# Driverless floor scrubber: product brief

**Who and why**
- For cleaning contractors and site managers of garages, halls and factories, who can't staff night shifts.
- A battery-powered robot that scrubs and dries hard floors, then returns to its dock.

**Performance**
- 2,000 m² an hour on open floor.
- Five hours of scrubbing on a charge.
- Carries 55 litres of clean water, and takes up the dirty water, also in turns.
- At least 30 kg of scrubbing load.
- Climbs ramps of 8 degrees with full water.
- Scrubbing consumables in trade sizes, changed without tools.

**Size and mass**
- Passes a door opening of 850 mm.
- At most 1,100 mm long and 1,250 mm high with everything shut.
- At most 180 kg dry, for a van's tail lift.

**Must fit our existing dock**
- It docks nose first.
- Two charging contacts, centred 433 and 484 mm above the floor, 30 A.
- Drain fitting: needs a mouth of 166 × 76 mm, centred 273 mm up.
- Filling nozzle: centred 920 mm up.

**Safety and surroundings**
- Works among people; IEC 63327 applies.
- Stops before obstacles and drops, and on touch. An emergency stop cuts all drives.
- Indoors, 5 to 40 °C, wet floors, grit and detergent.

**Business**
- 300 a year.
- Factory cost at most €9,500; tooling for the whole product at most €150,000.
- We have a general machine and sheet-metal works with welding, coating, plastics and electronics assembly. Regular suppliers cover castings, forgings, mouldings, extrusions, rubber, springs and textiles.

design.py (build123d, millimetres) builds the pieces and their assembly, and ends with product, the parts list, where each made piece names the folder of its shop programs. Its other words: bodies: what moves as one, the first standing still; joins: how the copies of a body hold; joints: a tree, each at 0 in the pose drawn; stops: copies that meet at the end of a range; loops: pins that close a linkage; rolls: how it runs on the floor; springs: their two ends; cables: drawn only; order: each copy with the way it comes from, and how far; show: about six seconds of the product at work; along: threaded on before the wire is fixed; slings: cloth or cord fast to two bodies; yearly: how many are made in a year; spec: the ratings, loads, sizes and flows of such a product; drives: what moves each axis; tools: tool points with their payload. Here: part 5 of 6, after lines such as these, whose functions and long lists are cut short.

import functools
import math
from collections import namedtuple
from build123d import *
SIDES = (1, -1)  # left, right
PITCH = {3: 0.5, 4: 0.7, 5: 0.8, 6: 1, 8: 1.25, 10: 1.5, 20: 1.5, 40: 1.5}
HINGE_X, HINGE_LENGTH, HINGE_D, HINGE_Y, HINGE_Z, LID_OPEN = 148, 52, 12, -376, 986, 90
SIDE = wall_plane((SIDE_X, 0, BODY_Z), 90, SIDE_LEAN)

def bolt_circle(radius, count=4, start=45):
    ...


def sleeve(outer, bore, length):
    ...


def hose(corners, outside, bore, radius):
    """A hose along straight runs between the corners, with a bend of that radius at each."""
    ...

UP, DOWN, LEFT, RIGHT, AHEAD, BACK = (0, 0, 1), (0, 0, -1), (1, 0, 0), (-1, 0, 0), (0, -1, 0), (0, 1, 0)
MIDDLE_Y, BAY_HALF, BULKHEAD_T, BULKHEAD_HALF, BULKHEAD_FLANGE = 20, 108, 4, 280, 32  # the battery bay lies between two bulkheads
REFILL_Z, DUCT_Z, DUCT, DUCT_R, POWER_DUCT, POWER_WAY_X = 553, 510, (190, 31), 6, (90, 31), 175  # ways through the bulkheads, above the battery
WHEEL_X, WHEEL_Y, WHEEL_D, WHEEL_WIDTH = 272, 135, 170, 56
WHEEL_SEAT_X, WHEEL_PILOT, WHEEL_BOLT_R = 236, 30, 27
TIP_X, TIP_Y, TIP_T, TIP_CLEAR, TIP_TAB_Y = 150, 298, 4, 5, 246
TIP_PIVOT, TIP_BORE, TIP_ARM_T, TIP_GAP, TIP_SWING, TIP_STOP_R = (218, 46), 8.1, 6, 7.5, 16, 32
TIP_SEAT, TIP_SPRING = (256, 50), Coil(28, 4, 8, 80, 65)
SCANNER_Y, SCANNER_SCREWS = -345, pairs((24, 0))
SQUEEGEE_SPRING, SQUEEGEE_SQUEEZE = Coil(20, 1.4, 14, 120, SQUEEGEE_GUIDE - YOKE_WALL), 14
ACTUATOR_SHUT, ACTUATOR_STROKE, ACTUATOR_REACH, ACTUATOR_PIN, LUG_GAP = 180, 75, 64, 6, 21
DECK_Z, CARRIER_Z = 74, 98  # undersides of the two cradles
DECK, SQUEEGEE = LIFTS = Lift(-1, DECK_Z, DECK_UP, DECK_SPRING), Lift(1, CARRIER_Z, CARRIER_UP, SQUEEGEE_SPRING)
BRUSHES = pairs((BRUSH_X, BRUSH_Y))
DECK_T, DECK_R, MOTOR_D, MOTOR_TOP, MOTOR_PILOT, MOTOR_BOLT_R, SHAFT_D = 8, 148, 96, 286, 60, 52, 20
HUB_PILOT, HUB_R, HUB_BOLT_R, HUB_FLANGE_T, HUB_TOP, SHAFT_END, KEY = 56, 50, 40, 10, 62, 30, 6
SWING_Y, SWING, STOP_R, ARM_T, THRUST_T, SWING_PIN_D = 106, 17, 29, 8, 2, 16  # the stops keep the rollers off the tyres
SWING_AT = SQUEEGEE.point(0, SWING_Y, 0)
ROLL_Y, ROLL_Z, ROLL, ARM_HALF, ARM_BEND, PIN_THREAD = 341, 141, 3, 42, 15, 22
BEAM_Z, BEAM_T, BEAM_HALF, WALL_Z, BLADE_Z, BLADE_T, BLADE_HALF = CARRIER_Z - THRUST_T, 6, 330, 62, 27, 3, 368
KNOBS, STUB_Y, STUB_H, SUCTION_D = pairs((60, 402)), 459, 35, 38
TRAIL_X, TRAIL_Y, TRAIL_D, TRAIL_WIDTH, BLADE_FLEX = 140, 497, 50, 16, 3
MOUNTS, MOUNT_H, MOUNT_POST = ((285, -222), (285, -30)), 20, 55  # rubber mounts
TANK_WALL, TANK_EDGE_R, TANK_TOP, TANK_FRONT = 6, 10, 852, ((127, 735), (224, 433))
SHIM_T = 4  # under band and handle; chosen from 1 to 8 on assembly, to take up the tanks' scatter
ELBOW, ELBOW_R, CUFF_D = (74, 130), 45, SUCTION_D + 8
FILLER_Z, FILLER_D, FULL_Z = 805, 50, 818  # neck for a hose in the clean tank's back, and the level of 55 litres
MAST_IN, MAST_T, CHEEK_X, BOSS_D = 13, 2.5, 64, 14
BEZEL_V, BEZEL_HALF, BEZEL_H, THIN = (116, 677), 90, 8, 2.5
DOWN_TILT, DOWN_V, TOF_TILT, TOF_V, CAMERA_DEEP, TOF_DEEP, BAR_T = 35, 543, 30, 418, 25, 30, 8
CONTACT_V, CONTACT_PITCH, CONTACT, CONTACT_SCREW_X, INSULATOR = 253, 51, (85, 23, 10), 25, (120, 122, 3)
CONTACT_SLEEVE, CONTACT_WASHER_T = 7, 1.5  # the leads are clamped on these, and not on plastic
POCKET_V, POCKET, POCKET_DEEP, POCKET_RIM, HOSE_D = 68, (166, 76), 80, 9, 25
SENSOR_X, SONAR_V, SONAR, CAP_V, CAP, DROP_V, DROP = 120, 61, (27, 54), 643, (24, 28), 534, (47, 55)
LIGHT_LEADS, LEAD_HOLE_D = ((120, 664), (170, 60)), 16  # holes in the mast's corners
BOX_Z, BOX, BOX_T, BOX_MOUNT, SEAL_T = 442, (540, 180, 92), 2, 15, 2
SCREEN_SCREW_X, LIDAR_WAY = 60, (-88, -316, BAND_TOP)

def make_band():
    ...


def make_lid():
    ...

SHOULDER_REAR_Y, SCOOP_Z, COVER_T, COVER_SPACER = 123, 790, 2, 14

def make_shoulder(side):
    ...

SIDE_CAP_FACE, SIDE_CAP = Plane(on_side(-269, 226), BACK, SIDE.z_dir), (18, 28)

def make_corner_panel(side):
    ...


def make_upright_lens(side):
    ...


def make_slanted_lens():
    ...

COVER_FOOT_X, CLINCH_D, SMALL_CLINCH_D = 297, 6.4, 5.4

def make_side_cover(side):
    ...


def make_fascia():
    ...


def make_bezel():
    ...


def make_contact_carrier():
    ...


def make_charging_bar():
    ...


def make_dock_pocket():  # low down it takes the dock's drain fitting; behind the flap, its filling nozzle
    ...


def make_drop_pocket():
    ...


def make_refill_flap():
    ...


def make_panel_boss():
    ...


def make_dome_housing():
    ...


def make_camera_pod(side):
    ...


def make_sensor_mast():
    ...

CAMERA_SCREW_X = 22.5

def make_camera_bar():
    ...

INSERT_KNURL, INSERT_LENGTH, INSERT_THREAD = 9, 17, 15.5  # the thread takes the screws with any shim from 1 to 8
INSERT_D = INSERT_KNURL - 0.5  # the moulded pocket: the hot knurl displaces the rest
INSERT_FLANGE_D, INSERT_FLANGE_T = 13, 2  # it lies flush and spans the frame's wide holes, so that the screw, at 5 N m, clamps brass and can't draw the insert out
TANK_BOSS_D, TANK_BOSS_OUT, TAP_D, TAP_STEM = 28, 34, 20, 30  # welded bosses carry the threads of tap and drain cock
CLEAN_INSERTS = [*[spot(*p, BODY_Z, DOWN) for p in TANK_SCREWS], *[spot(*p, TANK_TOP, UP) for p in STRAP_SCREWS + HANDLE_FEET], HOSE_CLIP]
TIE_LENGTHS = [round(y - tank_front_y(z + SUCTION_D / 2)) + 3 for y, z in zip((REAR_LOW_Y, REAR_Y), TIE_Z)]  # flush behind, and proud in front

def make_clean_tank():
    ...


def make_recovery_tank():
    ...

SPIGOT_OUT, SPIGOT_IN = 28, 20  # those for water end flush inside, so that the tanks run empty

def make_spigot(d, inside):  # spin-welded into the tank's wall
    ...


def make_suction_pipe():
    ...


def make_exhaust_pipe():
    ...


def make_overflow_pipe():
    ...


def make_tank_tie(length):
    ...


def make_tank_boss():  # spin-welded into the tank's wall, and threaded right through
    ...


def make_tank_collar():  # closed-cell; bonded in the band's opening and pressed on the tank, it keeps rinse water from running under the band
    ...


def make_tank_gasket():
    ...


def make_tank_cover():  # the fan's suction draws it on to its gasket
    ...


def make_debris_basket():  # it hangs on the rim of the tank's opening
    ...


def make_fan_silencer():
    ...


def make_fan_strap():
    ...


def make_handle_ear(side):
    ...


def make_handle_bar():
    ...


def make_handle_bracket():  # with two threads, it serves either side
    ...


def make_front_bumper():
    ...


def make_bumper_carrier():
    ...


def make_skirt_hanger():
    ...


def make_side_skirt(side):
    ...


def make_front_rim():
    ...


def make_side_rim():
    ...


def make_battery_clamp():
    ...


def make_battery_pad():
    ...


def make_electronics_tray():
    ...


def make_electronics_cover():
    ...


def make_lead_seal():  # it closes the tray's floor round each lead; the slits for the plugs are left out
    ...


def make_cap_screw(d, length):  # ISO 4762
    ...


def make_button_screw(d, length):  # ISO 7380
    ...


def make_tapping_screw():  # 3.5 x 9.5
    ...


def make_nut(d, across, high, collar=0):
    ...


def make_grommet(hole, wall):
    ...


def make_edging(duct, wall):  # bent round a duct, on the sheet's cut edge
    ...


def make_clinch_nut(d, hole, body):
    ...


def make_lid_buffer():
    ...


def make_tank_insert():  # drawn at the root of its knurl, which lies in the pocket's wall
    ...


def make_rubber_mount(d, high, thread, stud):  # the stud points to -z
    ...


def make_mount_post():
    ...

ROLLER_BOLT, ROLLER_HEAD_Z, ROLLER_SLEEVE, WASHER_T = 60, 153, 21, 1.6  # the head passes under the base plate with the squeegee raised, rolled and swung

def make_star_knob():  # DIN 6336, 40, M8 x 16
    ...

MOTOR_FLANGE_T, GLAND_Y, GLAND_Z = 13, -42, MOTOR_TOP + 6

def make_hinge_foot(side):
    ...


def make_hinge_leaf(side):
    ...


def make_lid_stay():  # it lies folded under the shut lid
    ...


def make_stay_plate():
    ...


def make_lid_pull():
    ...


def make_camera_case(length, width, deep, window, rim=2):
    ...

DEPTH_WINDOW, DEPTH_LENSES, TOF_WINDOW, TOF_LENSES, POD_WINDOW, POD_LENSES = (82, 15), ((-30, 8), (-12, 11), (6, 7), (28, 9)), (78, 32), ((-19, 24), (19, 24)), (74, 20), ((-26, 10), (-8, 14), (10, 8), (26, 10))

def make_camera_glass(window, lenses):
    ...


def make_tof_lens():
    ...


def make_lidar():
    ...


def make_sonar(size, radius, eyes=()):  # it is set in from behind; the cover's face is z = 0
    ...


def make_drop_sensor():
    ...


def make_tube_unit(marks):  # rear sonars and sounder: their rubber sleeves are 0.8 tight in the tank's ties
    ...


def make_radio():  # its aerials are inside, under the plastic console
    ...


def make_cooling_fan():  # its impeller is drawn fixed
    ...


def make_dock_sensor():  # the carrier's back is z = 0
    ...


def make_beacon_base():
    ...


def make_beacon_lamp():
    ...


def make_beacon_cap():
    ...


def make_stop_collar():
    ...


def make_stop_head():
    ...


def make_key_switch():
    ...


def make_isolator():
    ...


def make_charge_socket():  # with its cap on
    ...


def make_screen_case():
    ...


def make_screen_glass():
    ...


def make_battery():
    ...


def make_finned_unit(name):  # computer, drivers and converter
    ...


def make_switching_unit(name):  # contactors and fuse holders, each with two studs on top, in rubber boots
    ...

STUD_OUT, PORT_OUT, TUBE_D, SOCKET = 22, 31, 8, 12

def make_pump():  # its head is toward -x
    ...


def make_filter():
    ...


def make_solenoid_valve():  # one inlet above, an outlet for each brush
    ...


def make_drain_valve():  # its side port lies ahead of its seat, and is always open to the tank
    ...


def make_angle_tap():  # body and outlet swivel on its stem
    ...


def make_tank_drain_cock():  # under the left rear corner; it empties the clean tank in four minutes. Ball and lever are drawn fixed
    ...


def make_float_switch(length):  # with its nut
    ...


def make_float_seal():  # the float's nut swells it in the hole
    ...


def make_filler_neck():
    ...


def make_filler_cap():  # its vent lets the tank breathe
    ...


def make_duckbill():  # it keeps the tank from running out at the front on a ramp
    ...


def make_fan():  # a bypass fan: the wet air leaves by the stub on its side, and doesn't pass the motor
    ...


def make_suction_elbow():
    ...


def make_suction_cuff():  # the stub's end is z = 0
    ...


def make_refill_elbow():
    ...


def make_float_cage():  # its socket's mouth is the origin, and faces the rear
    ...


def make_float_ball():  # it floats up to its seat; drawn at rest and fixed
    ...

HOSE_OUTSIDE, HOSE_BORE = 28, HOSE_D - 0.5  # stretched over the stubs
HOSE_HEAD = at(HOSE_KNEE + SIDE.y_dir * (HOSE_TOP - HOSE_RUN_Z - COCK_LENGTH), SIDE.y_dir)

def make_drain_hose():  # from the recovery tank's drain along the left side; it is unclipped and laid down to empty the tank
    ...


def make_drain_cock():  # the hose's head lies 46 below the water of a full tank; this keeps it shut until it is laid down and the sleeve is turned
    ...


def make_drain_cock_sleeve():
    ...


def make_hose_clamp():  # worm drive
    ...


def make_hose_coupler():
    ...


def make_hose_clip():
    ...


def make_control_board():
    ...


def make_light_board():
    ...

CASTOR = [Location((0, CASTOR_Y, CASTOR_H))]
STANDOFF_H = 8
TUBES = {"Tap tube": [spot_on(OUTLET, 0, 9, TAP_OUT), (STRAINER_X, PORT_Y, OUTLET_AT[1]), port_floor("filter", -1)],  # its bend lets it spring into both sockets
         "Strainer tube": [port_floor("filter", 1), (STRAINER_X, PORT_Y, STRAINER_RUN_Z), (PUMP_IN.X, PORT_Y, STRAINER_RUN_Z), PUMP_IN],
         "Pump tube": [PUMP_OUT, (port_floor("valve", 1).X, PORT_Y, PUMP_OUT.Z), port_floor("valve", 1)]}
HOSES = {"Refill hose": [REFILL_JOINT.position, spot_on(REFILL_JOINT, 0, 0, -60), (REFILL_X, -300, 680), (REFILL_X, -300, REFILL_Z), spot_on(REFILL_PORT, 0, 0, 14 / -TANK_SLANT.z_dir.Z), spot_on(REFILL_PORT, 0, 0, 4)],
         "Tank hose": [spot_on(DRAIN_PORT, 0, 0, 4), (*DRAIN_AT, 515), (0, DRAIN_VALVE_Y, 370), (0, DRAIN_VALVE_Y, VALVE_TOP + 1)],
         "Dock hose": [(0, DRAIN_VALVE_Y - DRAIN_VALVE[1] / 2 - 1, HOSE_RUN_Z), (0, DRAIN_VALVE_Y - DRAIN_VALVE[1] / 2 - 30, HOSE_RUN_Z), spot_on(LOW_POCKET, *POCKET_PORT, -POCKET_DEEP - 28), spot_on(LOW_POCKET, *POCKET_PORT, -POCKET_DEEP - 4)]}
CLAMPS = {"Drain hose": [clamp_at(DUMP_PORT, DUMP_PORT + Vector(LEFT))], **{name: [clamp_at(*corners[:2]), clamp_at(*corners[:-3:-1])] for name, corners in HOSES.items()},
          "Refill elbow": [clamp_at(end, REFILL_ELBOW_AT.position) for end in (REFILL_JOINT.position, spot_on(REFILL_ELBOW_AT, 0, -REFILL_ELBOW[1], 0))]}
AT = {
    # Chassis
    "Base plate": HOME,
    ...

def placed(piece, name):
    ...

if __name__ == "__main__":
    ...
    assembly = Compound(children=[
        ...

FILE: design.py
        *placed(make_star_knob(), "Squeegee knob"),  # Squeegee knob
        *placed(make_battery_pad(), "Battery pad"),  # Battery pad
        *placed(make_battery(), "Battery"),  # Battery
        *placed(make_battery_clamp(), "Battery clamp"),  # Battery clamp
        *placed(make_cap_screw(5, 10), "Battery clamp screw"),  # Battery clamp screw
        *placed(make_electronics_tray(), "Electronics tray"),  # Electronics tray
        *placed(make_clinch_nut(4, SMALL_CLINCH_D, 7.9), "Tray clinch nut"),  # Tray clinch nut
        *placed(make_edging(DUCT, BOX_T), "Tray edging"),  # Tray edging
        *placed(make_electronics_cover(), "Electronics cover"),  # Electronics cover
        *placed(make_lead_seal(), "Lead seal"),  # Lead seal
        *placed(make_button_screw(4, 6), "Electronics cover screw"),  # Electronics cover screw
        *placed(make_rubber_mount(15, BOX_MOUNT, 4, 6), "Electronics mount"),  # Electronics mount
        *placed(make_button_screw(4, 6), "Electronics mount screw"),  # Electronics mount screw
        *placed(make_finned_unit("computer"), "Navigation computer"),  # Navigation computer
        *placed(make_finned_unit("wheel driver"), "Wheel driver"),  # Wheel driver
        *placed(make_finned_unit("cleaning driver"), "Cleaning driver"),  # Cleaning driver
        *placed(make_cap_screw(4, 8), "Box unit screw"),  # Box unit screw
        *placed(make_cooling_fan(), "Cooling fan"),  # Cooling fan
        *placed(make_cap_screw(4, 30), "Cooling fan screw"),  # Cooling fan screw
        *placed(make_control_board(), "Control board"),  # Control board
        *placed(sleeve(4.2, 3, STANDOFF_H), "Board standoff"),  # Board standoff
        *placed(make_button_screw(3, 6), "Control board screw"),  # Control board screw
        *placed(make_switching_unit("main contactor"), "Main contactor"),  # Main contactor
        *placed(make_switching_unit("second contactor"), "Second contactor"),  # Second contactor
        *placed(make_switching_unit("charge contactor"), "Charge contactor"),  # Charge contactor
        *placed(make_switching_unit("fuse"), "Main fuse"),  # Main fuse
        *placed(make_switching_unit("branch fuse"), "Branch fuse"),  # Branch fuse
        *placed(make_switching_unit("lift fuse"), "Lift fuse"),  # Lift fuse
        *placed(make_switching_unit("charge fuse"), "Charge fuse"),  # Charge fuse
        *placed(make_finned_unit("converter"), "Converter"),  # Converter
        *placed(make_cap_screw(4, 8), "Rear unit screw"),  # Rear unit screw
        *placed(make_pump(), "Solution pump"),  # Solution pump
        *placed(make_filter(), "Solution filter"),  # Solution filter
        *placed(make_solenoid_valve(), "Solution valve"),  # Solution valve
        *placed(make_drain_valve(), "Drain valve"),  # Drain valve
        *placed(make_clean_tank(), "Clean tank"),  # Clean tank
        *placed(make_recovery_tank(), "Recovery tank"),  # Recovery tank
        *placed(make_tank_insert(), "Tank insert"),  # Tank insert
        *placed(sleeve(18, 6.4, WASHER_T), "Tank washer"),  # Tank washer
        *placed(make_cap_screw(6, 16), "Clean tank screw"),  # Clean tank screw
        *placed(make_cap_screw(6, 12), "Recovery tank screw"),  # Recovery tank screw
        *placed(sleeve(18, 6.4, SHIM_T), "Tank shim"),  # Tank shim
        *placed(make_spigot(HOSE_D, TANK_WALL), "Hose spigot"),  # Hose spigot
        *placed(make_spigot(SUCTION_D, SPIGOT_IN), "Air spigot"),  # Air spigot
        *placed(make_suction_pipe(), "Suction pipe"),  # Suction pipe
        *placed(make_exhaust_pipe(), "Exhaust pipe"),  # Exhaust pipe
        *placed(make_overflow_pipe(), "Overflow pipe"),  # Overflow pipe
        *placed(make_tank_tie(TIE_LENGTHS[0]), "Lower tank tie"),  # Lower tank tie
        *placed(make_tank_tie(TIE_LENGTHS[1]), "Upper tank tie"),  # Upper tank tie
        *placed(make_tank_boss(), "Tank boss"),  # Tank boss
        *placed(make_tube_unit([(0, 0, 18)]), "Rear sonar"),  # Rear sonar
        *placed(make_tube_unit([(0, 0, 5), *[(*p, 5) for p in bolt_circle(9, 6)]]), "Sounder"),  # Sounder
        *placed(make_suction_cuff(), "Suction cuff"),  # Suction cuff
        *placed(make_suction_elbow(), "Suction elbow"),  # Suction elbow
        *placed(make_float_cage(), "Float cage"),  # Float cage
        *placed(make_float_ball(), "Float ball"),  # Float ball
        *placed(make_float_switch(62), "Float switch"),  # Float switch
        *placed(make_float_switch(TANK_TOP - FULL_Z + 16), "Full switch"),  # Full switch
        *placed(make_float_seal(), "Float seal"),  # Float seal
        *placed(make_filler_neck(), "Filler neck"),  # Filler neck
        *placed(make_filler_cap(), "Filler cap"),  # Filler cap
        *placed(make_duckbill(), "Refill check valve"),  # Refill check valve
        *placed(make_angle_tap(), "Angle tap"),  # Angle tap
        *placed(make_tank_drain_cock(), "Tank drain cock"),  # Tank drain cock
        *placed(make_tank_gasket(), "Tank gasket"),  # Tank gasket
        *placed(make_tank_collar(), "Tank collar"),  # Tank collar
        *placed(make_tank_cover(), "Tank cover"),  # Tank cover
        *placed(make_debris_basket(), "Debris basket"),  # Debris basket
        *placed(make_fan(), "Suction fan"),  # Suction fan
        *placed(make_fan_silencer(), "Fan silencer"),  # Fan silencer
        *placed(sleeve(CUFF_D, SUCTION_D - 2, 44), "Fan duct"),  # Fan duct
        *placed(make_fan_strap(), "Fan strap"),  # Fan strap
        *placed(make_cap_screw(6, 12), "Fan strap screw"),  # Fan strap screw
        *placed(make_drain_hose(), "Drain hose"),  # Drain hose
        *placed(make_drain_cock(), "Drain cock"),  # Drain cock
        *placed(make_drain_cock_sleeve(), "Drain cock sleeve"),  # Drain cock sleeve
        *placed(make_hose_clip(), "Hose clip"),  # Hose clip
        *placed(make_button_screw(6, 12), "Hose clip screw"),  # Hose clip screw
        *placed(hose(HOSES["Refill hose"], HOSE_OUTSIDE, HOSE_BORE, 60), "Refill hose"),  # Refill hose
        *placed(hose(HOSES["Tank hose"], HOSE_OUTSIDE, HOSE_BORE, 60), "Tank hose"),  # Tank hose
        *placed(hose(HOSES["Dock hose"], HOSE_OUTSIDE, HOSE_BORE, 40), "Dock hose"),  # Dock hose
        *placed(make_hose_coupler(), "Hose coupler"),  # Hose coupler
        *placed(make_hose_clamp(), "Hose clamp"),  # Hose clamp
        *placed(hose(TUBES["Tap tube"], TUBE_D, TUBE_D - 2.5, 20), "Tap tube"),  # Tap tube
        *placed(hose(TUBES["Strainer tube"], TUBE_D, TUBE_D - 2.5, 20), "Strainer tube"),  # Strainer tube
        *placed(hose(TUBES["Pump tube"], TUBE_D, TUBE_D - 2.5, 20), "Pump tube"),  # Pump tube
        *placed(make_sensor_mast(), "Sensor mast"),  # Sensor mast
        *placed(make_grommet(LEAD_HOLE_D, MAST_T), "Mast grommet"),  # Mast grommet
        *placed(make_clinch_nut(5, CLINCH_D, 8.7), "Clinch nut"),  # Clinch nut
        *placed(make_cap_screw(5, 10), "Foot screw"),  # Foot screw
        *placed(make_fascia(), "Fascia"),  # Fascia
        *placed(make_bezel(), "Bezel"),  # Bezel
        *placed(make_contact_carrier(), "Contact carrier"),  # Contact carrier
        *placed(make_charging_bar(), "Charging bar"),  # Charging bar
        *placed(sleeve(CONTACT_SLEEVE, 4.3, INSULATOR[2] + THIN), "Contact sleeve"),  # Contact sleeve
        *placed(sleeve(12, 4.3, CONTACT_WASHER_T), "Contact washer"),  # Contact washer
        *placed(make_cap_screw(4, 12), "Charging bar screw"),  # Charging bar screw
        *placed(make_dock_sensor(), "Dock sensor"),  # Dock sensor
        *placed(make_dock_pocket(), "Dock pocket"),  # Dock pocket
        *placed(make_refill_elbow(), "Refill elbow"),  # Refill elbow
        *placed(make_refill_flap(), "Refill flap"),  # Refill flap
        *placed(make_drop_pocket(), "Drop sensor pocket"),  # Drop sensor pocket
        *placed(make_drop_sensor(), "Drop sensor"),  # Drop sensor
        *placed(make_sonar(SONAR, 13, (-13, 13)), "Twin sonar"),  # Twin sonar
        *placed(make_sonar(CAP, 9), "Front sonar"),  # Front sonar
        *placed(make_sonar(SIDE_CAP, 6.7), "Side sonar"),  # Side sonar
        *placed(make_camera_case(100, 30, CAMERA_DEEP, DEPTH_WINDOW), "Depth camera"),  # Depth camera
        *placed(make_camera_glass(DEPTH_WINDOW, DEPTH_LENSES), "Depth camera window"),  # Depth camera window
        *placed(make_camera_case(96, 44, TOF_DEEP, TOF_WINDOW), "Range camera"),  # Range camera
        *placed(make_camera_glass(TOF_WINDOW, TOF_LENSES), "Range camera window"),  # Range camera window
        *placed(make_tof_lens(), "Range camera lens"),  # Range camera lens
        *placed(make_camera_bar(), "Camera bar"),  # Camera bar
        *placed(make_cap_screw(3, 12), "Camera screw"),  # Camera screw
        *placed(make_cap_screw(3, 10), "Camera bar screw"),  # Camera bar screw
        *placed(make_corner_panel(1), "Left corner panel"),  # Left corner panel
        *placed(make_corner_panel(-1), "Right corner panel"),  # Right corner panel
        *placed(make_upright_lens(1), "Left upright lens"),  # Left upright lens
        *placed(make_upright_lens(-1), "Right upright lens"),  # Right upright lens
        *placed(make_slanted_lens(), "Slanted lens"),  # Slanted lens
        *placed(make_light_board(), "Light board"),  # Light board
        *placed(make_button_screw(3, 5), "Light board screw"),  # Light board screw
        *placed(make_shoulder(1), "Left shoulder"),  # Left shoulder
        *placed(make_shoulder(-1), "Right shoulder"),  # Right shoulder
        *placed(make_panel_boss(), "Panel boss"),  # Panel boss
        *placed(make_tapping_screw(), "Boss screw"),  # Boss screw
        *placed(make_side_cover(1), "Left side cover"),  # Left side cover
        *placed(make_side_cover(-1), "Right side cover"),  # Right side cover
        *placed(sleeve(10, 5.3, COVER_SPACER), "Cover spacer"),  # Cover spacer
        *placed(make_button_screw(5, 25), "Cover screw"),  # Cover screw
        *placed(make_band(), "Band"),  # Band
        *placed(sleeve(18, 6.4, WASHER_T), "Band washer"),  # Band washer
        *placed(make_button_screw(6, 20), "Band screw"),  # Band screw
        *placed(make_dome_housing(), "Dome housing"),  # Dome housing
        *placed(make_lidar(), "Lidar"),  # Lidar
        *placed(make_tapping_screw(), "Lidar screw"),  # Lidar screw
        *placed(make_camera_pod(1), "Left camera pod"),  # Left camera pod
        *placed(make_camera_pod(-1), "Right camera pod"),  # Right camera pod
        *placed(make_tapping_screw(), "Pod screw"),  # Pod screw
        *placed(make_camera_case(90, 32, 6, POD_WINDOW, 5), "Side camera"),  # Side camera
        *placed(make_camera_glass(POD_WINDOW, POD_LENSES), "Side camera window"),  # Side camera window
        *placed(make_beacon_base(), "Beacon base"),  # Beacon base
        *placed(make_beacon_lamp(), "Beacon lamp"),  # Beacon lamp
        *placed(make_beacon_cap(), "Beacon cap"),  # Beacon cap
        *placed(make_stop_collar(), "Emergency stop"),  # Emergency stop
        *placed(make_stop_head(), "Emergency stop head"),  # Emergency stop head
        *placed(make_key_switch(), "Key switch"),  # Key switch
        *placed(make_nut(22, 26, 4), "Panel nut"),  # Panel nut
        *placed(make_isolator(), "Battery isolator"),  # Battery isolator
        *placed(make_charge_socket(), "Charging socket"),  # Charging socket
        *placed(make_nut(40, 48, 6), "Large panel nut"),  # Large panel nut
        *placed(make_screen_case(), "Touch screen"),  # Touch screen
        *placed(make_screen_glass(), "Touch screen glass"),  # Touch screen glass
        *placed(make_cap_screw(4, 8), "Screen screw"),  # Screen screw
        *placed(make_radio(), "Radio module"),  # Radio module
        *placed(make_handle_bracket(), "Handle bracket"),  # Handle bracket
        *placed(make_cap_screw(6, 20), "Handle bracket screw"),  # Handle bracket screw
        *placed(make_handle_ear(1), "Left handle ear"),  # Left handle ear
        *placed(make_handle_ear(-1), "Right handle ear"),  # Right handle ear
        *placed(make_handle_bar(), "Handle bar"),  # Handle bar
        *placed(sleeve(12, 6.4, WASHER_T), "Handle washer"),  # Handle washer
        *placed(make_cap_screw(6, 40), "Handle screw"),  # Handle screw
        *placed(make_hinge_foot(1), "Left hinge foot"),  # Left hinge foot
        *placed(make_hinge_leaf(1), "Left hinge leaf"),  # Left hinge leaf
        *placed(make_hinge_foot(-1), "Right hinge foot"),  # Right hinge foot
        *placed(make_hinge_leaf(-1), "Right hinge leaf"),  # Right hinge leaf
        *placed(make_button_screw(5, 12), "Hinge screw"),  # Hinge screw
        *placed(make_lid(), "Lid"),  # Lid
        *placed(make_lid_pull(), "Lid pull"),  # Lid pull
        *placed(make_lid_stay(), "Lid stay"),  # Lid stay
        *placed(make_stay_plate(), "Stay plate"),  # Stay plate
        *placed(make_lid_buffer(), "Lid buffer"),  # Lid buffer
        *placed(make_mount_post(), "Bumper post"),  # Bumper post
        *placed(make_cap_screw(6, 16), "Bumper post screw"),  # Bumper post screw
        *placed(make_rubber_mount(20, MOUNT_H, 6, 18), "Bumper mount"),  # Bumper mount
        *placed(make_button_screw(6, 10), "Bumper mount screw"),  # Bumper mount screw
        *placed(make_bumper_carrier(), "Bumper carrier"),  # Bumper carrier
        *placed(make_skirt_hanger(), "Skirt hanger"),  # Skirt hanger
        *placed(make_front_bumper(), "Front bumper"),  # Front bumper
        *placed(make_side_skirt(1), "Left side skirt"),  # Left side skirt
        *placed(make_side_skirt(-1), "Right side skirt"),  # Right side skirt
        *placed(make_button_screw(4, 8), "Side skirt screw"),  # Side skirt screw
        *placed(make_front_rim(), "Front rim"),  # Front rim
        *placed(make_side_rim(), "Side rim"),  # Side rim
    ])

STEEL, STAINLESS, FREE_STAINLESS, ACETAL = "mild steel S235", "stainless steel 304", "stainless steel 303", "acetal (POM)"
ALUMINIUM, SHEET_ALUMINIUM, EXTRUDED, RUBBER, BLADE_RUBBER = "aluminium 6061-T6", "aluminium 5052-H32", "aluminium 6063-T6", "rubber EPDM", "rubber NR"
BLACK, NEAR_BLACK, DARK_GREY, MID_GREY, LIGHT_GREY = "black paint", "#2a2b2d plastic", "#47484a plastic", "#707174 plastic", "#9aa0a8 plastic"
CYAN, RED_RUBBER, WATER = "#5ff0fa plastic", "#b03a34 rubber", "#c9d6dc plastic"
WHEEL_MOTOR = "geared brushless hub motor 24 V 250 W with encoder and spring brake with hand release, tyre 170 x 56"
BRUSH_MOTOR = "brushless planetary gear motor 24 V 200 W, 15:1, 215 rpm, with Hall encoder and keyed shaft 20"
ACTUATOR = "electric linear actuator 24 V, 750 N, 10 mm/s, stroke 75, with potentiometer"
EDGING, WHEEL_AXLE = "grommet strip for {} mm sheet, cut to length", "shoulder screw 8 x 16, M6, ISO 7379, stainless"
CASTOR_UNIT = "sealed swivel castor with polyurethane wheel 100 x 32, 125 high, plate 100 x 85, 150 kg"
DEPTH_CAMERA, RANGE_CAMERA, SIDE_CAMERA = "stereo depth camera 5 V 3 W, USB", "time-of-flight camera 12 V 5 W", "depth camera module 5 V 2 W, USB"
BEACON, STOP_UNIT, SCREEN = "LED beacon 24 V 2 W, 58 mm, M22 stem", "one-piece emergency stop switch, M22 stem, mushroom 40, twist release, 4 NC, 24 V 3 A", "7 inch touch screen 12 V 5 W"
CONTACTOR = "sealed DC contactor 100 A, 200 A for a minute, suppressed coil 24 V 3 W, mirror contact, terminal boots"
FLOAT_VALVE, HINGE = "ball float shut-off for a 38 mm suction port", "torque hinge 52 long, {}, 2 N m, for M5, leaf cranked to order"
FILLER_UNIT, STAY_UNIT = "weld-on filler neck 50, 45 degrees, with vented screw cap", "webbing lid stay 20 wide, with an eye and a bonding plate"
SPIRAL_HOSE, SOLUTION_TUBE = "spiral water hose 25 x 28, cut to length", "water tube 8 x 5.5, cut to length"
DRAIN_COCK = "quarter-turn sleeve cock with detent, for a 25 mm drain hose"


def made(material, finish):
    return {"material": material, "finish": finish}


def standard(name, finish=None):
    return {"bought": name, **({"finish": finish} if finish else {})}


def bought(name, material, finish, grams, *threads):
    return {"bought": name, "material": material, "finish": finish, "grams": grams, **({"threads": list(threads)} if threads else {})}


def thread(d, start, end, male=False):
    return {"male": male, "d": d, "pitch": PITCH.get(d, 1), "from": list(start), "to": list(end)}


def camera_threads(deep):
    return [thread(3, (side * CAMERA_SCREW_X, 0, -deep), (side * CAMERA_SCREW_X, 0, 6 - deep)) for side in SIDES]


STEM_THREAD, LARGE_STEM_THREAD = thread(22, (0, 0, 0), (0, 0, -16), True), thread(40, (0, 0, 0), (0, 0, -18), True)
TAP_THREAD = thread(TAP_D, (0, 0, 0), (0, 0, -TAP_STEM), True)
PIECES = {
    # Chassis
    "Base plate": made(STEEL, BLACK),
    "Keel": made(STEEL, BLACK),
    "Castor plate": made(STEEL, BLACK),
    "Scanner guard": made(STEEL, BLACK),
    "Link hanger": made(STEEL, BLACK),
    "Anti-tip leg": made(STEEL, BLACK),
    "Pad ejector": made(STEEL, BLACK),
    "Pad stop": made(STEEL, BLACK),
    "Switch bracket": made(STEEL, BLACK),
    "Front bulkhead": made(STEEL, BLACK),
    "Rear bulkhead": made(STEEL, BLACK),
    "Actuator lug": made(STEEL, BLACK),
    "Tank tray": made(STEEL, BLACK),
    "Base grommet": bought("push-in cable grommet for a 26 mm hole", RUBBER, "black rubber", 2),
    "Duct edging": bought(EDGING.format(BULKHEAD_T), RUBBER, "black rubber", 7),
    "Power duct edging": bought(EDGING.format(BULKHEAD_T), RUBBER, "black rubber", 4),
    # Running gear
    "Wheel bracket": made(STEEL, BLACK),
    "Wheel bracket screw": standard("ISO4762 M8x12"),
    "Wheel motor stator": bought(WHEEL_MOTOR, "steel", "black paint", 3100, *[thread(8, (*p, 0), (*p, 13)) for p in bolt_circle(WHEEL_BOLT_R)]),
    "Wheel motor rotor": bought(WHEEL_MOTOR, "aluminium", "#3a3b3d paint", 1850),
    "Tyre": bought(WHEEL_MOTOR, "polyurethane", "black rubber", 500),
    "Wheel motor screw": standard("ISO4762 M8x20"),
    "Castor top": bought(CASTOR_UNIT, "zinc steel", "zinc steel", 295),
    "Castor fork": bought(CASTOR_UNIT, "zinc steel", "blackened steel", 304),
    "Castor wheel": bought(CASTOR_UNIT, "polyurethane", "black rubber", 198),
    "Castor screw": standard("ISO4762 M8x12"),
    "Anti-tip arm": made(STAINLESS, "stainless steel"),
    "Anti-tip spring": made(STAINLESS, "stainless steel"),
    "Anti-tip pin": bought(WHEEL_AXLE, "stainless steel", "stainless steel", 13, thread(6, (0, 0, 0), (0, 0, -11), True)),
    "Anti-tip pin nut": standard("ISO7040 M6"),
    "Anti-tip wheel": {**made(ACETAL, "black plastic"), "folder": "trail_wheel"},
    "Anti-tip axle": bought(WHEEL_AXLE, "stainless steel", "stainless steel", 13, thread(6, (0, 0, 0), (0, 0, -11), True)),
    "Anti-tip lock nut": standard("ISO4035 M6"),
    "Laser scanner": bought("2D laser scanner 12 V 4 W, 270 degrees, 25 m", "polycarbonate", "black plastic", 190, *[thread(4, (*p, 0), (*p, -8)) for p in SCANNER_SCREWS]),
    "Scanner screw": standard("ISO4762 M4x10"),
    "Rear drop sensor": bought("infrared time-of-flight drop sensor 5 V", "polycarbonate", "black plastic", 4),
    "Bumper switch": bought("sealed plunger limit switch 24 V 3 A, 1 NC, opens at 1.5 of 8 mm travel", "PBT", "black plastic", 30),
    "Bumper switch screw": standard("ISO4762 M4x25"),
    # Lifts
    "Lift link": made(STEEL, BLACK),
    "Link bush": bought("flanged plain bush 10 x 12 x 5, flange 18, plastic", "filled PA6", "dark grey plastic", 0.5),
    "Lift cradle": made(STEEL, BLACK),
    "Hanger pin": made(FREE_STAINLESS, "stainless steel"),
    "Cradle pin": made(FREE_STAINLESS, "stainless steel"),
    "Link pin clip": standard("DIN6799 8"),
    "Series spring": made("stainless steel 304", "stainless steel"),
    "Squeegee spring": made(STAINLESS, "stainless steel"),
    "Spring stop sleeve": bought("round spacer 10.5 x 14 x 31", "PA6", "white plastic", 2.4),
    "Spring yoke": made(EXTRUDED, "aluminium"),
    "Yoke guide screw": bought("shoulder screw 10 x 60, M8, ISO 7379, stainless", "stainless steel", "stainless steel", 52, thread(8, (0, 0, 0), (0, 0, -13), True)),
    "Long guide screw": bought("shoulder screw 10 x 100, M8, ISO 7379, stainless", "stainless steel", "stainless steel", 77, thread(8, (0, 0, 0), (0, 0, -13), True)),
    "Guide lock nut": standard("ISO7040 M8"),
    "Actuator housing": bought(ACTUATOR, "aluminium and zinc", "#3a3b3d paint", 730),
    "Actuator rod": bought(ACTUATOR, "aluminium", "aluminium", 215),
    "Actuator pin": made(FREE_STAINLESS, "stainless steel"),
    "Actuator pin clip": standard("DIN6799 5"),
    # Brush deck
    "Deck plate": made(ALUMINIUM, "black anodised aluminium"),
    "Cradle screw": standard("ISO4762 M6x12"),
    "Brush motor": bought(BRUSH_MOTOR, "aluminium and steel", "#2c2d2f paint", 3900, *[thread(8, (*p, DECK_Z), (*p, DECK_Z + MOTOR_FLANGE_T)) for p in bolt_circle(MOTOR_BOLT_R)]),
    "Brush motor shaft": bought(BRUSH_MOTOR, "stainless steel", "stainless steel", 450, thread(8, (0, 0, SHAFT_END), (0, 0, SHAFT_END + 20))),
    "Brush motor screw": standard("ISO4762 M8x20"),
    "Brush hub": made(ALUMINIUM, "aluminium"),
    "Hub magnet": standard("MAGNET 12x10"),
    "Hub dog": standard("ISO4762 M6x10"),
    "Hub washer": bought("heavy washer 8.4 x 24 x 4", "stainless steel", "stainless steel", 12),
    "Hub screw": standard("ISO4762 M8x20"),
    "Pad keeper": made(STEEL, "zinc steel"),
    "Pad disc": made("PP", "black plastic"),
    "Pad grip": bought("hook facing for an 11 inch pad driver", "PP", "black plastic", 18),
    "Floor pad": bought("red scrubbing pad 11 inch, 280 x 20", "felt", "#6e1d20 felt", 85),
    "Retainer base": bought("base of a snap centre lock for floor pads with an 84 mm hole", ACETAL, "black plastic", 20),
    "Pad retainer": bought("snap cap of a centre lock for floor pads with an 84 mm hole", ACETAL, "black plastic", 20),
    "Retainer screw": standard("ISO7380 M4x16", "stainless steel"),
    "Splash skirt": made(RUBBER, "#5a1a1c rubber"),
    "Skirt band": made(STAINLESS, "stainless steel"),
    "Skirt band screw": standard("ISO7380 M4x12"),
    "Solution nozzle": bought("push-in fitting M8 for 8 mm tube", "brass", "brass", 18, thread(8, (0, 0, 0), (0, 0, -DECK_T - 2), True)),
    # Squeegee
    "Squeegee arm": made(STAINLESS, "stainless steel"),
    "Squeegee mount": made(STAINLESS, "stainless steel"),
    "Swing hub": made(STAINLESS, "stainless steel"),
    "Swing bush": made(ACETAL, "white plastic"),
    "Swing pin": made(FREE_STAINLESS, "stainless steel"),
    "Swing pin nut": standard("ISO7040 M10"),
    "Swing stop screw": standard("ISO4762 M6x16"),
    "Swing stop nut": standard("ISO7040 M6"),
    "Pitch screw": standard("ISO4762 M6x16", "stainless steel"),
    "Pitch screw nut": standard("ISO4035 M6", "stainless steel"),
    "Squeegee beam": made(STAINLESS, BLACK),
    "Front wall": made(STAINLESS, BLACK),
    "Rear wall": made(STAINLESS, BLACK),
    "Squeegee core": made("foam", "black foam"),
    "Suction stub": made(STAINLESS, BLACK),
    "Trail wheel lug": made(STAINLESS, BLACK),
    "Trail wheel": made(ACETAL, "grey plastic"),
    "Trail wheel axle": bought(WHEEL_AXLE, "stainless steel", "stainless steel", 13, thread(6, (0, 0, 0), (0, 0, -11), True)),
    "Trail wheel lock nut": standard("ISO7040 M6"),
    "Front blade": made(BLADE_RUBBER, RED_RUBBER),
    "Rear blade": made(BLADE_RUBBER, RED_RUBBER),
    "Front blade band": made(STAINLESS, BLACK),
    "Rear blade band": made(STAINLESS, BLACK),
    "Blade screw": bought("knurled thumb screw M4 x 8, DIN 464, stainless", "stainless steel", "stainless steel", 8.5, thread(4, (0, 0, 0), (0, 0, -8), True)),
    "Guard roller": made(ACETAL, "#808184 plastic"),
    "Roller sleeve": bought("round spacer 8.4 x 12 x 21", "stainless steel", "stainless steel", 9),
    "Roller washer": standard("ISO7089 M8", "blackened steel"),
    "Roller nut": standard("ISO4035 M8", "blackened steel"),
    "Roller bolt": bought(f"hexagon flange bolt M8 x {ROLLER_BOLT}, full thread, DIN 6921", "steel 8.8", "blackened steel", 29, thread(8, (0, 0, 0), (0, 0, -ROLLER_BOLT), True)),
    "Squeegee knob": bought("star knob 40, M8x16 stud, DIN 6336", "PA6-GF30", "black plastic", 29, thread(8, (0, 0, 0), (0, 0, -16), True)),
    # Electrics
    "Battery pad": made("foam", "black foam"),
    "Battery": bought("LiFePO4 battery pack 25.6 V 200 Ah with protection (BMS), thermistor and CAN", "steel case", "#2b4a73 paint", 38000),
    "Battery clamp": made(STEEL, BLACK),
    "Battery clamp screw": standard("ISO4762 M5x10"),
    "Electronics tray": made(STEEL, "zinc steel"),
    "Tray clinch nut": standard("CLINCH M4"),
    "Tray edging": bought(EDGING.format(BOX_T), RUBBER, "black rubber", 6),
    "Electronics cover": made(SHEET_ALUMINIUM, "aluminium"),
    "Lead seal": made(RUBBER, "black rubber"),
    "Electronics cover screw": standard("ISO7380 M4x6"),
    "Electronics mount": bought("anti-vibration mount 15 x 15 M4, stud 6 mm and tapped hole", "steel and elastomer", "black", 7, thread(4, (0, 0, 0), (0, 0, -6), True), thread(4, (0, 0, BOX_MOUNT), (0, 0, BOX_MOUNT - 6))),
    "Electronics mount screw": standard("ISO7380 M4x6"),
    "Navigation computer": bought("fanless computer 12 V 40 W with IMU, Ethernet, USB and CAN, for 60 degrees C", "aluminium", "black anodised aluminium", 950),
    "Wheel driver": bought("two-axis servo driver 24 V, 2 x 15 A, 35 A peak, fused, safe torque off input, brake outputs with a supply loop, forward inhibit input, CAN, for 60 degrees C", "aluminium", "#2f5d8a paint", 420),
    "Cleaning driver": bought("three-channel brushless driver 24 V, 3 x 15 A, 25 A peak, fused, CAN, for 60 degrees C", "aluminium", "#2f5d8a paint", 420),
    "Box unit screw": standard("ISO4762 M4x8"),
    "Cooling fan": bought("axial fan 60 x 25, 12 V 2 W, 40 m3/h, IP55, with guard", "PBT", "black plastic", 60),
    "Cooling fan screw": standard("ISO4762 M4x30"),
    "Control board": made("FR4", "green"),
    "Board standoff": standard("STANDOFF M3x8"),
    "Control board screw": standard("ISO7380 M3x6"),
    "Main contactor": bought(CONTACTOR, "PBT", "black plastic", 330),
    "Second contactor": bought(CONTACTOR, "PBT", "black plastic", 330),
    "Charge contactor": bought(CONTACTOR, "PBT", "black plastic", 330),
    "Main fuse": bought("bolt-down fuse 100 A 32 V in a covered holder", "PBT", "black plastic", 90),
    "Branch fuse": bought("blade fuse 10 A 32 V in a covered holder", "PBT", "black plastic", 25),
    "Lift fuse": bought("blade fuse 7.5 A 32 V in a covered holder", "PBT", "black plastic", 25),
    "Charge fuse": bought("blade fuse 40 A 32 V in a covered holder", "PBT", "black plastic", 30),
    "Converter": bought("sealed DC-DC converter 24 V to 12 V 10 A with remote on input", "aluminium", "aluminium", 220),
    "Rear unit screw": standard("ISO4762 M4x8"),
    # Water and air
    "Solution pump": bought("diaphragm pump 24 V 30 W, 3 l/min", "PP and steel", "black plastic", 620),
    "Solution filter": bought("in-line water strainer, 50 mesh, push-in 8 mm", "PP", "white plastic", 55),
    "Solution valve": bought("water solenoid valve 24 V 6 W, normally closed, two outlets", "PA6", "white plastic", 130),
    "Drain valve": bought("motorised drain valve 24 V 5 W, 25 mm, with a side port", "PP", "grey plastic", 420),
    "Clean tank": made("HDPE", LIGHT_GREY),
    "Recovery tank": made("HDPE", "#55575a plastic"),
    "Tank insert": bought(f"closed-end flanged brass heat-set insert M6 x {INSERT_LENGTH}, flange {INSERT_FLANGE_D} x {INSERT_FLANGE_T}, knurl {INSERT_KNURL} for a hole of {INSERT_D}", "brass", "brass", 6, thread(6, (0, 0, 0), (0, 0, -INSERT_THREAD))),
    "Tank washer": bought("large washer M6, ISO 7093", "stainless steel", "stainless steel", 3),
    "Clean tank screw": standard("ISO4762 M6x16"),
    "Recovery tank screw": standard("ISO4762 M6x12"),
    "Tank shim": bought("round spacer 6.4 x 18 x 4", "PA6", "black plastic", 1),
    "Hose spigot": made("HDPE", "black plastic"),
    "Air spigot": made("HDPE", "black plastic"),
    "Suction pipe": made("HDPE", "black plastic"),
    "Exhaust pipe": made("HDPE", "black plastic"),
    "Overflow pipe": made("HDPE", "black plastic"),
    "Lower tank tie": made("HDPE", "black plastic"),
    "Upper tank tie": made("HDPE", "black plastic"),
    "Tank boss": {**made("HDPE", "black plastic"), "threads": [thread(TAP_D, (0, 0, TANK_BOSS_OUT), (0, 0, -TANK_WALL))]},
    "Rear sonar": bought("sealed ultrasonic sensor 5 V, 4 m, in a push-in rubber sleeve for a 32 mm bore", RUBBER, "black rubber", 20),
    "Sounder": bought("sealed voice and warning sounder 5 V 2 W, 85 dB, USB, in a push-in rubber sleeve for a 32 mm bore", RUBBER, "black rubber", 25),
    "Suction cuff": bought("suction hose cuff for a 38 mm stub", RUBBER, "#2c2d2f rubber", 25),
    "Suction elbow": bought("moulded hose elbow 38, 90 degrees, legs 74 and 130", RUBBER, "black rubber", 120),
    "Float cage": bought(FLOAT_VALVE, "PP", "white plastic", 70),
    "Float ball": bought(FLOAT_VALVE, "PP", "orange plastic", 9),

    "Float switch": bought("side-entry float switch 24 V 0.5 A, fitted from outside, with nut", "PP", "white plastic", 18),
    "Full switch": bought("upright float switch 24 V 0.5 A, fitted from outside, with nut", "PP", "white plastic", 24),
    "Float seal": bought("compression seal of a float switch, for a 23 mm hole", RUBBER, "black rubber", 4),
    "Filler neck": bought(FILLER_UNIT, "HDPE", "black plastic", 42),
    "Filler cap": bought(FILLER_UNIT, "HDPE", "black plastic", 20),
    "Refill check valve": bought("duckbill check valve for a 20 mm bore", RUBBER, "black rubber", 3),
    "Angle tap": bought("swivel angle tap, M20 x 1.5 stem with gasket, push-in 8 mm", "PP", "grey plastic", 30, TAP_THREAD),
    "Tank drain cock": bought("ball drain cock, M20 x 1.5 stem with gasket, bore 15", "PP", "black plastic", 35, TAP_THREAD),
    "Tank gasket": made("foam", "black foam"),
    "Tank collar": bought("closed-cell EPDM foam strip 7 x 12, 1.3 m", "foam", "black foam", 15),
    "Tank cover": made("acrylic", "clear"),
    "Debris basket": made(STAINLESS, "stainless steel"),
    "Suction fan": bought("brushless bypass suction fan 24 V 300 W, 13 kPa, 130 mm, with outlet stub 38", "aluminium and steel", "aluminium", 1550),
    "Fan silencer": bought("self-adhesive acoustic foam sleeve 130 x 154 x 90", "foam", "dark grey foam", 25),
    "Fan duct": bought("hose coupler 38 x 44", RUBBER, "black rubber", 27),
    "Fan strap": made(STAINLESS, "stainless steel"),
    "Fan strap screw": standard("ISO4762 M6x12"),
    "Drain hose": bought("ribbed drain hose 25 x 1220 with cuffs", RUBBER, "#2c2d2f rubber", 340),
    "Drain cock": bought(DRAIN_COCK, "PP", "#2c2d2f plastic", 40),
    "Drain cock sleeve": bought(DRAIN_COCK, "PP", "#2c2d2f plastic", 20),
    "Hose clip": bought("pipe clip 30", "PP", "#2c2d2f plastic", 9),
    "Hose clip screw": standard("ISO7380 M6x12"),
    "Refill hose": bought(SPIRAL_HOSE, "TPU", WATER, 130),
    "Tank hose": bought(SPIRAL_HOSE, "TPU", WATER, 50),
    "Dock hose": bought(SPIRAL_HOSE, "TPU", WATER, 12),
    "Hose coupler": bought("barbed hose coupler 25", "PP", "black plastic", 7),
    "Hose clamp": bought("worm-drive hose clamp 20 to 32, DIN 3017", "stainless steel", "stainless steel", 12),
    "Tap tube": bought(SOLUTION_TUBE, "TPU", WATER, 3),
    "Strainer tube": bought(SOLUTION_TUBE, "TPU", WATER, 5),
    "Pump tube": bought(SOLUTION_TUBE, "TPU", WATER, 3),
    # Front
    "Sensor mast": made(SHEET_ALUMINIUM, "aluminium"),
    "Mast grommet": bought("push-in cable grommet for a 16 mm hole", RUBBER, "black rubber", 1),
    "Clinch nut": standard("CLINCH M5"),
    "Foot screw": standard("ISO4762 M5x10"),
    "Fascia": made("ABS", MID_GREY),
    "Bezel": made("ABS", MID_GREY),
    "Contact carrier": made(ACETAL, "#333436 plastic"),
    "Charging bar": made("copper", "silver"),
    "Contact sleeve": bought("round spacer 4.3 x 7 x 5.5", "brass", "brass", 1.1),
    "Contact washer": bought("washer 4.3 x 12 x 1.5", "brass", "brass", 1.3),
    "Charging bar screw": standard("ISO4762 M4x12"),
    "Dock sensor": bought("infrared dock receiver 5 V, M6 barrel", "polycarbonate", "black plastic", 2, thread(6, (0, 0, INSULATOR[2]), (0, 0, 0), True)),
    "Dock pocket": made("ABS", NEAR_BLACK),
    "Refill elbow": bought("moulded hose elbow 25, 90 degrees, legs 60 and 48", RUBBER, "black rubber", 32),
    "Refill flap": made(RUBBER, "#5c5d60 rubber"),
    "Drop sensor pocket": made("ABS", DARK_GREY),
    "Drop sensor": bought("infrared time-of-flight drop sensor 5 V", "polycarbonate", "black plastic", 4),
    "Twin sonar": bought("sealed twin ultrasonic sensor 5 V, 4 m", "ABS", NEAR_BLACK, 22),
    "Front sonar": bought("sealed ultrasonic sensor 5 V, 24 x 28", "ABS", MID_GREY, 11),
    "Side sonar": bought("sealed ultrasonic sensor 5 V, 18 x 28", "ABS", DARK_GREY, 9),
    "Depth camera": bought(DEPTH_CAMERA, "aluminium", "aluminium", 85, *camera_threads(CAMERA_DEEP)),
    "Depth camera window": bought(DEPTH_CAMERA, "glass", "#45474a plastic", 5),
    "Range camera": bought(RANGE_CAMERA, "aluminium", "black anodised aluminium", 150, *camera_threads(TOF_DEEP)),
    "Range camera window": bought(RANGE_CAMERA, "glass", "#1a1618 plastic", 7),
    "Range camera lens": bought(RANGE_CAMERA, "glass", "#43243c plastic", 1),
    "Camera bar": made(ALUMINIUM, "aluminium"),
    "Camera screw": standard("ISO4762 M3x12"),
    "Camera bar screw": standard("ISO4762 M3x10"),
    "Left corner panel": made("ABS", NEAR_BLACK),
    "Right corner panel": made("ABS", NEAR_BLACK),
    "Left upright lens": made("acrylic", CYAN),
    "Right upright lens": made("acrylic", CYAN),
    "Slanted lens": made("acrylic", CYAN),
    "Light board": made("FR4", "white"),
    "Light board screw": standard("ISO7380 M3x5"),
    "Left shoulder": made("ABS", LIGHT_GREY),
    "Right shoulder": made("ABS", LIGHT_GREY),
    "Panel boss": made("ABS", "black plastic"),
    "Boss screw": standard("TAPPING 3.5x9.5"),
    "Left side cover": made(SHEET_ALUMINIUM, "#4e4f51 paint"),
    "Right side cover": made(SHEET_ALUMINIUM, "#4e4f51 paint"),
    "Cover spacer": bought("round spacer 5.3 x 10 x 14", "PA6", "black plastic", 1),
    "Cover screw": standard("ISO7380 M5x25", "blackened steel"),
    # Top
    "Band": made("ABS", DARK_GREY),
    "Band washer": bought("large washer M6, ISO 7093", "stainless steel", "stainless steel", 3),
    "Band screw": standard("ISO7380 M6x20"),
    "Dome housing": made("ABS", "#38393b plastic"),
    "Lidar": bought("3D lidar 12 V 6.5 W, dome 68", "polycarbonate and aluminium", "#151517 plastic", 265),
    "Lidar screw": standard("TAPPING 3.5x9.5"),
    "Left camera pod": made("ABS", "#38393b plastic"),
    "Right camera pod": made("ABS", "#38393b plastic"),
    "Pod screw": standard("TAPPING 3.5x9.5"),
    "Side camera": bought(SIDE_CAMERA, "aluminium", "#6f7174 paint", 26),
    "Side camera window": bought(SIDE_CAMERA, "glass", "#2a2b2d plastic", 3),
    "Beacon base": bought(BEACON, "polycarbonate", "#2e2c2d plastic", 60, STEM_THREAD),
    "Beacon lamp": bought(BEACON, "polycarbonate", "#8a3a36 plastic", 15),
    "Beacon cap": bought(BEACON, "polycarbonate", "#4a4748 plastic", 20),
    "Emergency stop": bought(STOP_UNIT, "PA6", "yellow plastic", 40, STEM_THREAD),
    "Emergency stop head": bought(STOP_UNIT, "PA6", "red plastic", 12),
    "Key switch": bought("one-piece key switch, M22 stem, 1 NO, 24 V 3 A", "zinc", "chrome", 55, STEM_THREAD),
    "Panel nut": bought("panel nut M22 x 1", "PA6", "black plastic", 1.5, {**thread(22, (0, 0, 0), (0, 0, 4)), "pitch": 1}),
    "Battery isolator": bought("battery isolator switch 32 V 150 A, M40 stem", "PA6", "red plastic", 170, LARGE_STEM_THREAD),
    "Charging socket": bought("two-pole charging socket 32 V 40 A with cap, M40 stem", "PA6", "black plastic", 90, LARGE_STEM_THREAD),
    "Large panel nut": bought("panel nut M40 x 1.5", "PA6", "black plastic", 5, thread(40, (0, 0, 0), (0, 0, 6))),
    "Touch screen": bought(SCREEN, "ABS", "black plastic", 260, *[thread(4, (side * SCREEN_SCREW_X, 0, 0), (side * SCREEN_SCREW_X, 0, 7)) for side in SIDES]),
    "Touch screen glass": bought(SCREEN, "glass", "#101820 plastic", 35),
    "Screen screw": standard("ISO4762 M4x8"),
    "Radio module": bought("WLAN and 4G radio module 5 V 3 W with aerials, USB", "ABS", "black plastic", 45),
    "Handle bracket": made(STEEL, "zinc steel"),
    "Handle bracket screw": standard("ISO4762 M6x20"),
    "Left handle ear": made("ABS", DARK_GREY),
    "Right handle ear": made("ABS", DARK_GREY),
    "Handle bar": made(EXTRUDED, "black anodised aluminium"),
    "Handle washer": standard("ISO7089 M6"),
    "Handle screw": standard("ISO4762 M6x40"),
    "Left hinge foot": bought(HINGE.format("left"), "zinc", "black paint", 38),
    "Left hinge leaf": bought(HINGE.format("left"), "zinc", "black paint", 42),
    "Right hinge foot": bought(HINGE.format("right"), "zinc", "black paint", 38),
    "Right hinge leaf": bought(HINGE.format("right"), "zinc", "black paint", 42),
    "Hinge screw": standard("ISO7380 M5x12"),
    "Lid": made("ABS", LIGHT_GREY),
    "Lid pull": bought("recessed pull for an opening of 100 x 34", "ABS", DARK_GREY, 20),
    "Lid stay": bought(STAY_UNIT, "fabric", "black fabric", 9),
    "Stay plate": bought(STAY_UNIT, "ABS", "black plastic", 6),
    "Lid buffer": standard("FOOT 12x6"),
    # Bumper
    "Bumper post": bought("hexagon standoff M6 x 55, female-female, 13 across flats, steel", "zinc steel", "blackened steel", 52, thread(6, (0, 0, 0), (0, 0, 20)), thread(6, (0, 0, MOUNT_POST), (0, 0, MOUNT_POST - 20))),
    "Bumper post screw": standard("ISO4762 M6x16"),
    "Bumper mount": bought("anti-vibration mount 20 x 20 M6, 40 Shore A, 8 N/mm in shear, stud 18 mm and tapped hole", "steel and elastomer", "black", 19, thread(6, (0, 0, 0), (0, 0, -18), True), thread(6, (0, 0, MOUNT_H), (0, 0, MOUNT_H - 8))),
    "Bumper mount screw": standard("ISO7380 M6x10"),
    "Bumper carrier": made(STEEL, BLACK),
    "Skirt hanger": made(STEEL, BLACK),
    "Front bumper": made("ABS", DARK_GREY),
    "Left side skirt": made(EXTRUDED, "#404143 paint"),
    "Right side skirt": made(EXTRUDED, "#404143 paint"),
    "Side skirt screw": standard("ISO7380 M4x8"),
    "Front rim": made(RUBBER, "black rubber"),
    "Side rim": made(RUBBER, "black rubber"),
}


def each(name, *numbers):
    """The copies of a piece: all, or those with the given numbers."""
    return [f"{name}-{k}" for k in numbers or range(1, len(AT[name]) + 1)]


def every(*names):
    return [copy for name in names for copy in each(name)]


def same(number, *names):
    return [f"{name}-{number}" for name in names]


def share(name, part, parts=2):
    """The numbers of the copies in one of the equal parts of a piece's list; parts count from 1."""
    size = len(AT[name]) // parts
    return range((part - 1) * size + 1, part * size + 1)


def half(part, *names):
    return [copy for name in names for copy in each(name, *share(name, part))]


def numbers(vector, digits=4):
    return [round(v, digits) + 0 for v in vector]


def place_of(copy):
    name, number = copy.rsplit("-", 1)
    return Plane(AT[name][int(number) - 1])


HANDS = ((1, "Left", 1), (2, "Right", -1))
LIFT_NAMES = ((1, "deck", DECK), (2, "squeegee", SQUEEGEE))
LIFT_SPRINGS = {"deck": each("Series spring"), "squeegee": each("Squeegee spring")}
LIFT_GUIDES = {"deck": each("Yoke guide screw"), "squeegee": each("Long guide screw")}
PIVOT_PARTS = ("Swing pin", "Swing pin nut", "Swing stop screw", "Swing stop nut")
PANEL_BOSSES = {"Fascia-1": range(1, 7), "Left corner panel-1": range(7, 11), "Right corner panel-1": range(11, 15), "Left shoulder-1": range(15, 18), "Right shoulder-1": range(18, 21), "Front bumper-1": range(21, 25)}
CLEAN_SEATS, RECOVERY_SEATS = range(1, len(CLEAN_INSERTS) + 1), range(len(CLEAN_INSERTS) + 1, len(AT["Tank insert"]) + 1)

# The bumper gives on its rubber mounts, and tank cover, basket and drain hose lift out by hand; they stand with the chassis
BODIES = {"chassis": [], "castor fork": ["Castor fork-1"], "castor wheel": ["Castor wheel-1"], "drain cock sleeve": ["Drain cock sleeve-1"], "lid": every("Lid", "Lid pull", "Stay plate", "Left hinge leaf", "Right hinge leaf"),
          "squeegee arm": every("Squeegee arm", "Swing hub", "Swing bush"),
          "squeegee": same(2, *PIVOT_PARTS) + every("Squeegee mount", "Pitch screw", "Pitch screw nut", "Squeegee beam", "Front wall", "Rear wall", "Squeegee core", "Suction stub", "Trail wheel lug", "Trail wheel axle", "Trail wheel lock nut", "Front blade", "Rear blade", "Front blade band", "Rear blade band",
                            "Blade screw", "Roller sleeve", "Roller washer", "Roller nut", "Roller bolt", "Squeegee knob") + ["Suction cuff-1"]}
JOINTS, LOOPS, SPRINGS, STOPS, DRIVES = [], [], [], [], []


def joint(name, on, moves, point, axis, kind="hinge", **more):
    JOINTS.append({"name": name, "type": kind, "on": on, "moves": moves, "at": numbers(point), "axis": numbers(axis), **more})


for k, name, lift in LIFT_NAMES:
    BODIES[f"{name} cradle"] = [*half(k, "Lift cradle", "Cradle pin", "Spring stop sleeve", "Guide lock nut"), *LIFT_GUIDES[name], *LIFT_SPRINGS[name], *each("Link pin clip", 3 + 2 * k, 4 + 2 * k)]
    BODIES[f"{name} yoke"] = [f"Spring yoke-{k}", *same(2 + k, "Actuator pin", "Actuator pin clip")]
    BODIES[f"{name} actuator"], BODIES[f"{name} rod"] = [f"Actuator housing-{k}"], [f"Actuator rod-{k}"]
    for n, level in enumerate(("lower", "upper")):
        link = 2 * k - 1 + n
        BODIES[f"{name} {level} link"] = [f"Lift link-{link}", *each("Link bush", *share("Link bush", link, 4))]
        joint(f"{name} {level} link", "chassis", f"{name} {level} link", lift.fixed[n], LEFT)
    joint(f"{name} cradle", f"{name} lower link", f"{name} cradle", lift.moving[0], LEFT)
    joint(f"{name} yoke", f"{name} cradle", f"{name} yoke", lift.foot, UP, "slide", range=[-lift.travel, 0], **({"after": {"squeegee lift": BLADE_Z + BLADE_FLEX + SQUEEGEE_SQUEEZE}} if lift is SQUEEGEE else {}))
    joint(f"{name} actuator", "chassis", f"{name} actuator", lift.head, LEFT)
    joint(f"{name} lift", f"{name} actuator", f"{name} rod", lift.head, lift.axis, "slide", range=[-lift.out, ACTUATOR_STROKE - lift.out], after={f"{name} yoke": 0})
    LOOPS += [{"between": [f"{name} upper link", f"{name} cradle"], "at": numbers(lift.moving[1]), "axis": LEFT}, {"between": [f"{name} rod", f"{name} yoke"], "at": numbers(lift.foot), "axis": LEFT}]
    SPRINGS += [{"copy": copy, "from": [f"{name} cradle", numbers(place_of(copy).origin)], "to": [f"{name} yoke", numbers(place_of(copy).offset(lift.fitted).origin)]} for copy in LIFT_SPRINGS[name]]
    STOPS += [{"joint": f"{name} yoke", "at": end, "between": [f"Spring yoke-{k}", stop]} for end, stop in ((0, LIFT_GUIDES[name][1]), (-lift.travel, f"Spring stop sleeve-{2 * k}"))]
    DRIVES.append({"joint": f"{name} lift", "by": same(k, "Actuator housing", "Actuator rod"), "rated": 750, "peak": 1000, "speed": 10, "brake": True})  # no brake, but a self-locking screw
BODIES["deck cradle"] += every("Deck plate", "Cradle screw", "Brush motor", "Brush motor screw", "Splash skirt", "Skirt band", "Skirt band screw", "Solution nozzle")
BODIES["squeegee cradle"] += same(1, *PIVOT_PARTS)
joint("squeegee swing", "squeegee cradle", "squeegee arm", SWING_AT, UP, range=[-SWING, SWING], holds_by="load")
joint("squeegee roll", "squeegee arm", "squeegee", (0, ROLL_Y, ROLL_Z), BACK, range=[-ROLL, ROLL], holds_by="load")
joint("drain cock", "chassis", "drain cock sleeve", HOSE_HEAD.position, SIDE.y_dir, range=[0, 90], holds_by=every("Drain cock", "Drain cock sleeve"))
joint("castor swivel", "chassis", "castor fork", CASTOR[0].position, UP)
joint("castor wheel", "castor fork", "castor wheel", place_of("Castor wheel-1").origin, LEFT)
joint("lid", "chassis", "lid", (HINGE_X, HINGE_Y, HINGE_Z), LEFT, range=[0, LID_OPEN], holds_by=every("Left hinge foot", "Left hinge leaf"))
STOPS += [*[{"joint": name, "at": side * end, "between": ["Squeegee arm-1", f"Swing stop screw-{k}"]} for k, name, end in ((1, "squeegee swing", SWING), (2, "squeegee roll", ROLL)) for side in SIDES],
          {"joint": "lid", "at": 0, "between": ["Lid-1", "Lid buffer-1"]}]
for k, hand, side in HANDS:
    wheel, brush, roller, trail, tip, arm = (f"{hand.lower()} {what}" for what in ("wheel", "brush", "guard roller", "trail wheel", "anti-tip wheel", "anti-tip arm"))
    BODIES.update({wheel: same(k, "Wheel motor rotor", "Tyre"), roller: [f"Guard roller-{k}"], trail: [f"Trail wheel-{k}"], tip: [f"Anti-tip wheel-{k}"], arm: same(k, "Anti-tip arm", "Anti-tip axle", "Anti-tip lock nut"),
                   brush: half(k, "Brush motor shaft", "Brush hub", "Hub magnet", "Hub dog", "Hub washer", "Hub screw", "Pad keeper", "Pad disc", "Pad grip", "Floor pad", "Retainer base", "Pad retainer", "Retainer screw")})
    joint(wheel, "chassis", wheel, (side * WHEEL_X, WHEEL_Y, WHEEL_D / 2), LEFT)
    joint(brush, "deck cradle", brush, (*BRUSHES[k - 1], DECK_Z), UP)
    joint(roller, "squeegee", roller, place_of(f"Guard roller-{k}").origin, UP)
    joint(trail, "squeegee", trail, place_of(f"Trail wheel-{k}").origin, LEFT)
    joint(arm, "chassis", arm, (side * TIP_X, *TIP_PIVOT), LEFT, range=[0, TIP_SWING])
    joint(tip, arm, tip, place_of(f"Anti-tip wheel-{k}").origin, LEFT)
    seat = place_of(f"Anti-tip spring-{k}")
    SPRINGS.append({"copy": f"Anti-tip spring-{k}", "from": [arm, numbers(seat.origin)], "to": ["chassis", numbers(seat.offset(TIP_SPRING.fitted).origin)]})
    STOPS += [{"joint": arm, "at": end, "between": [f"Anti-tip arm-{k}", f"Anti-tip pin-{2 * k}"]} for end in (0, TIP_SWING)]
    DRIVES += [{"joint": wheel, "by": same(k, "Wheel motor stator", "Wheel motor rotor"), "rated": 17, "peak": 45, "speed": 810, "brake": True},
               {"joint": brush, "by": same(k, "Brush motor", "Brush motor shaft"), "rated": 7, "peak": 15, "speed": 1290, "brake": False}]


def joined(how, base, copies):
    return [[copy, base, how] for copy in copies]


HOSE_ENDS = {"Drain hose": ["Drain valve-1", "Drain cock-1"], "Refill hose": ["Hose coupler-1", "Hose spigot-1"], "Tank hose": ["Hose spigot-2", "Drain valve-1"], "Dock hose": ["Drain valve-1", "Dock pocket-1"], "Refill elbow": ["Hose coupler-1"],
             "Tap tube": ["Angle tap-1", "Solution filter-1"], "Strainer tube": ["Solution filter-1", "Solution pump-1"], "Pump tube": ["Solution pump-1", "Solution valve-1"]}
CLAMP_COPIES = iter(each("Hose clamp"))
CLAMPED = {name: [next(CLAMP_COPIES) for _ in places] for name, places in CLAMPS.items()}
JOINS = [
    *joined("weld", "Base plate-1", every("Keel", "Link hanger", "Anti-tip leg", "Pad ejector", "Switch bracket", "Front bulkhead", "Rear bulkhead")),
    *[join for k in (1, 2) for join in joined("weld", f"Keel-{k}", half(k, "Pad stop"))], *joined("weld", "Castor plate-1", each("Keel")), *joined("weld", "Scanner guard-1", each("Keel")), *joined("weld", "Tank tray-1", every("Front bulkhead", "Rear bulkhead")),
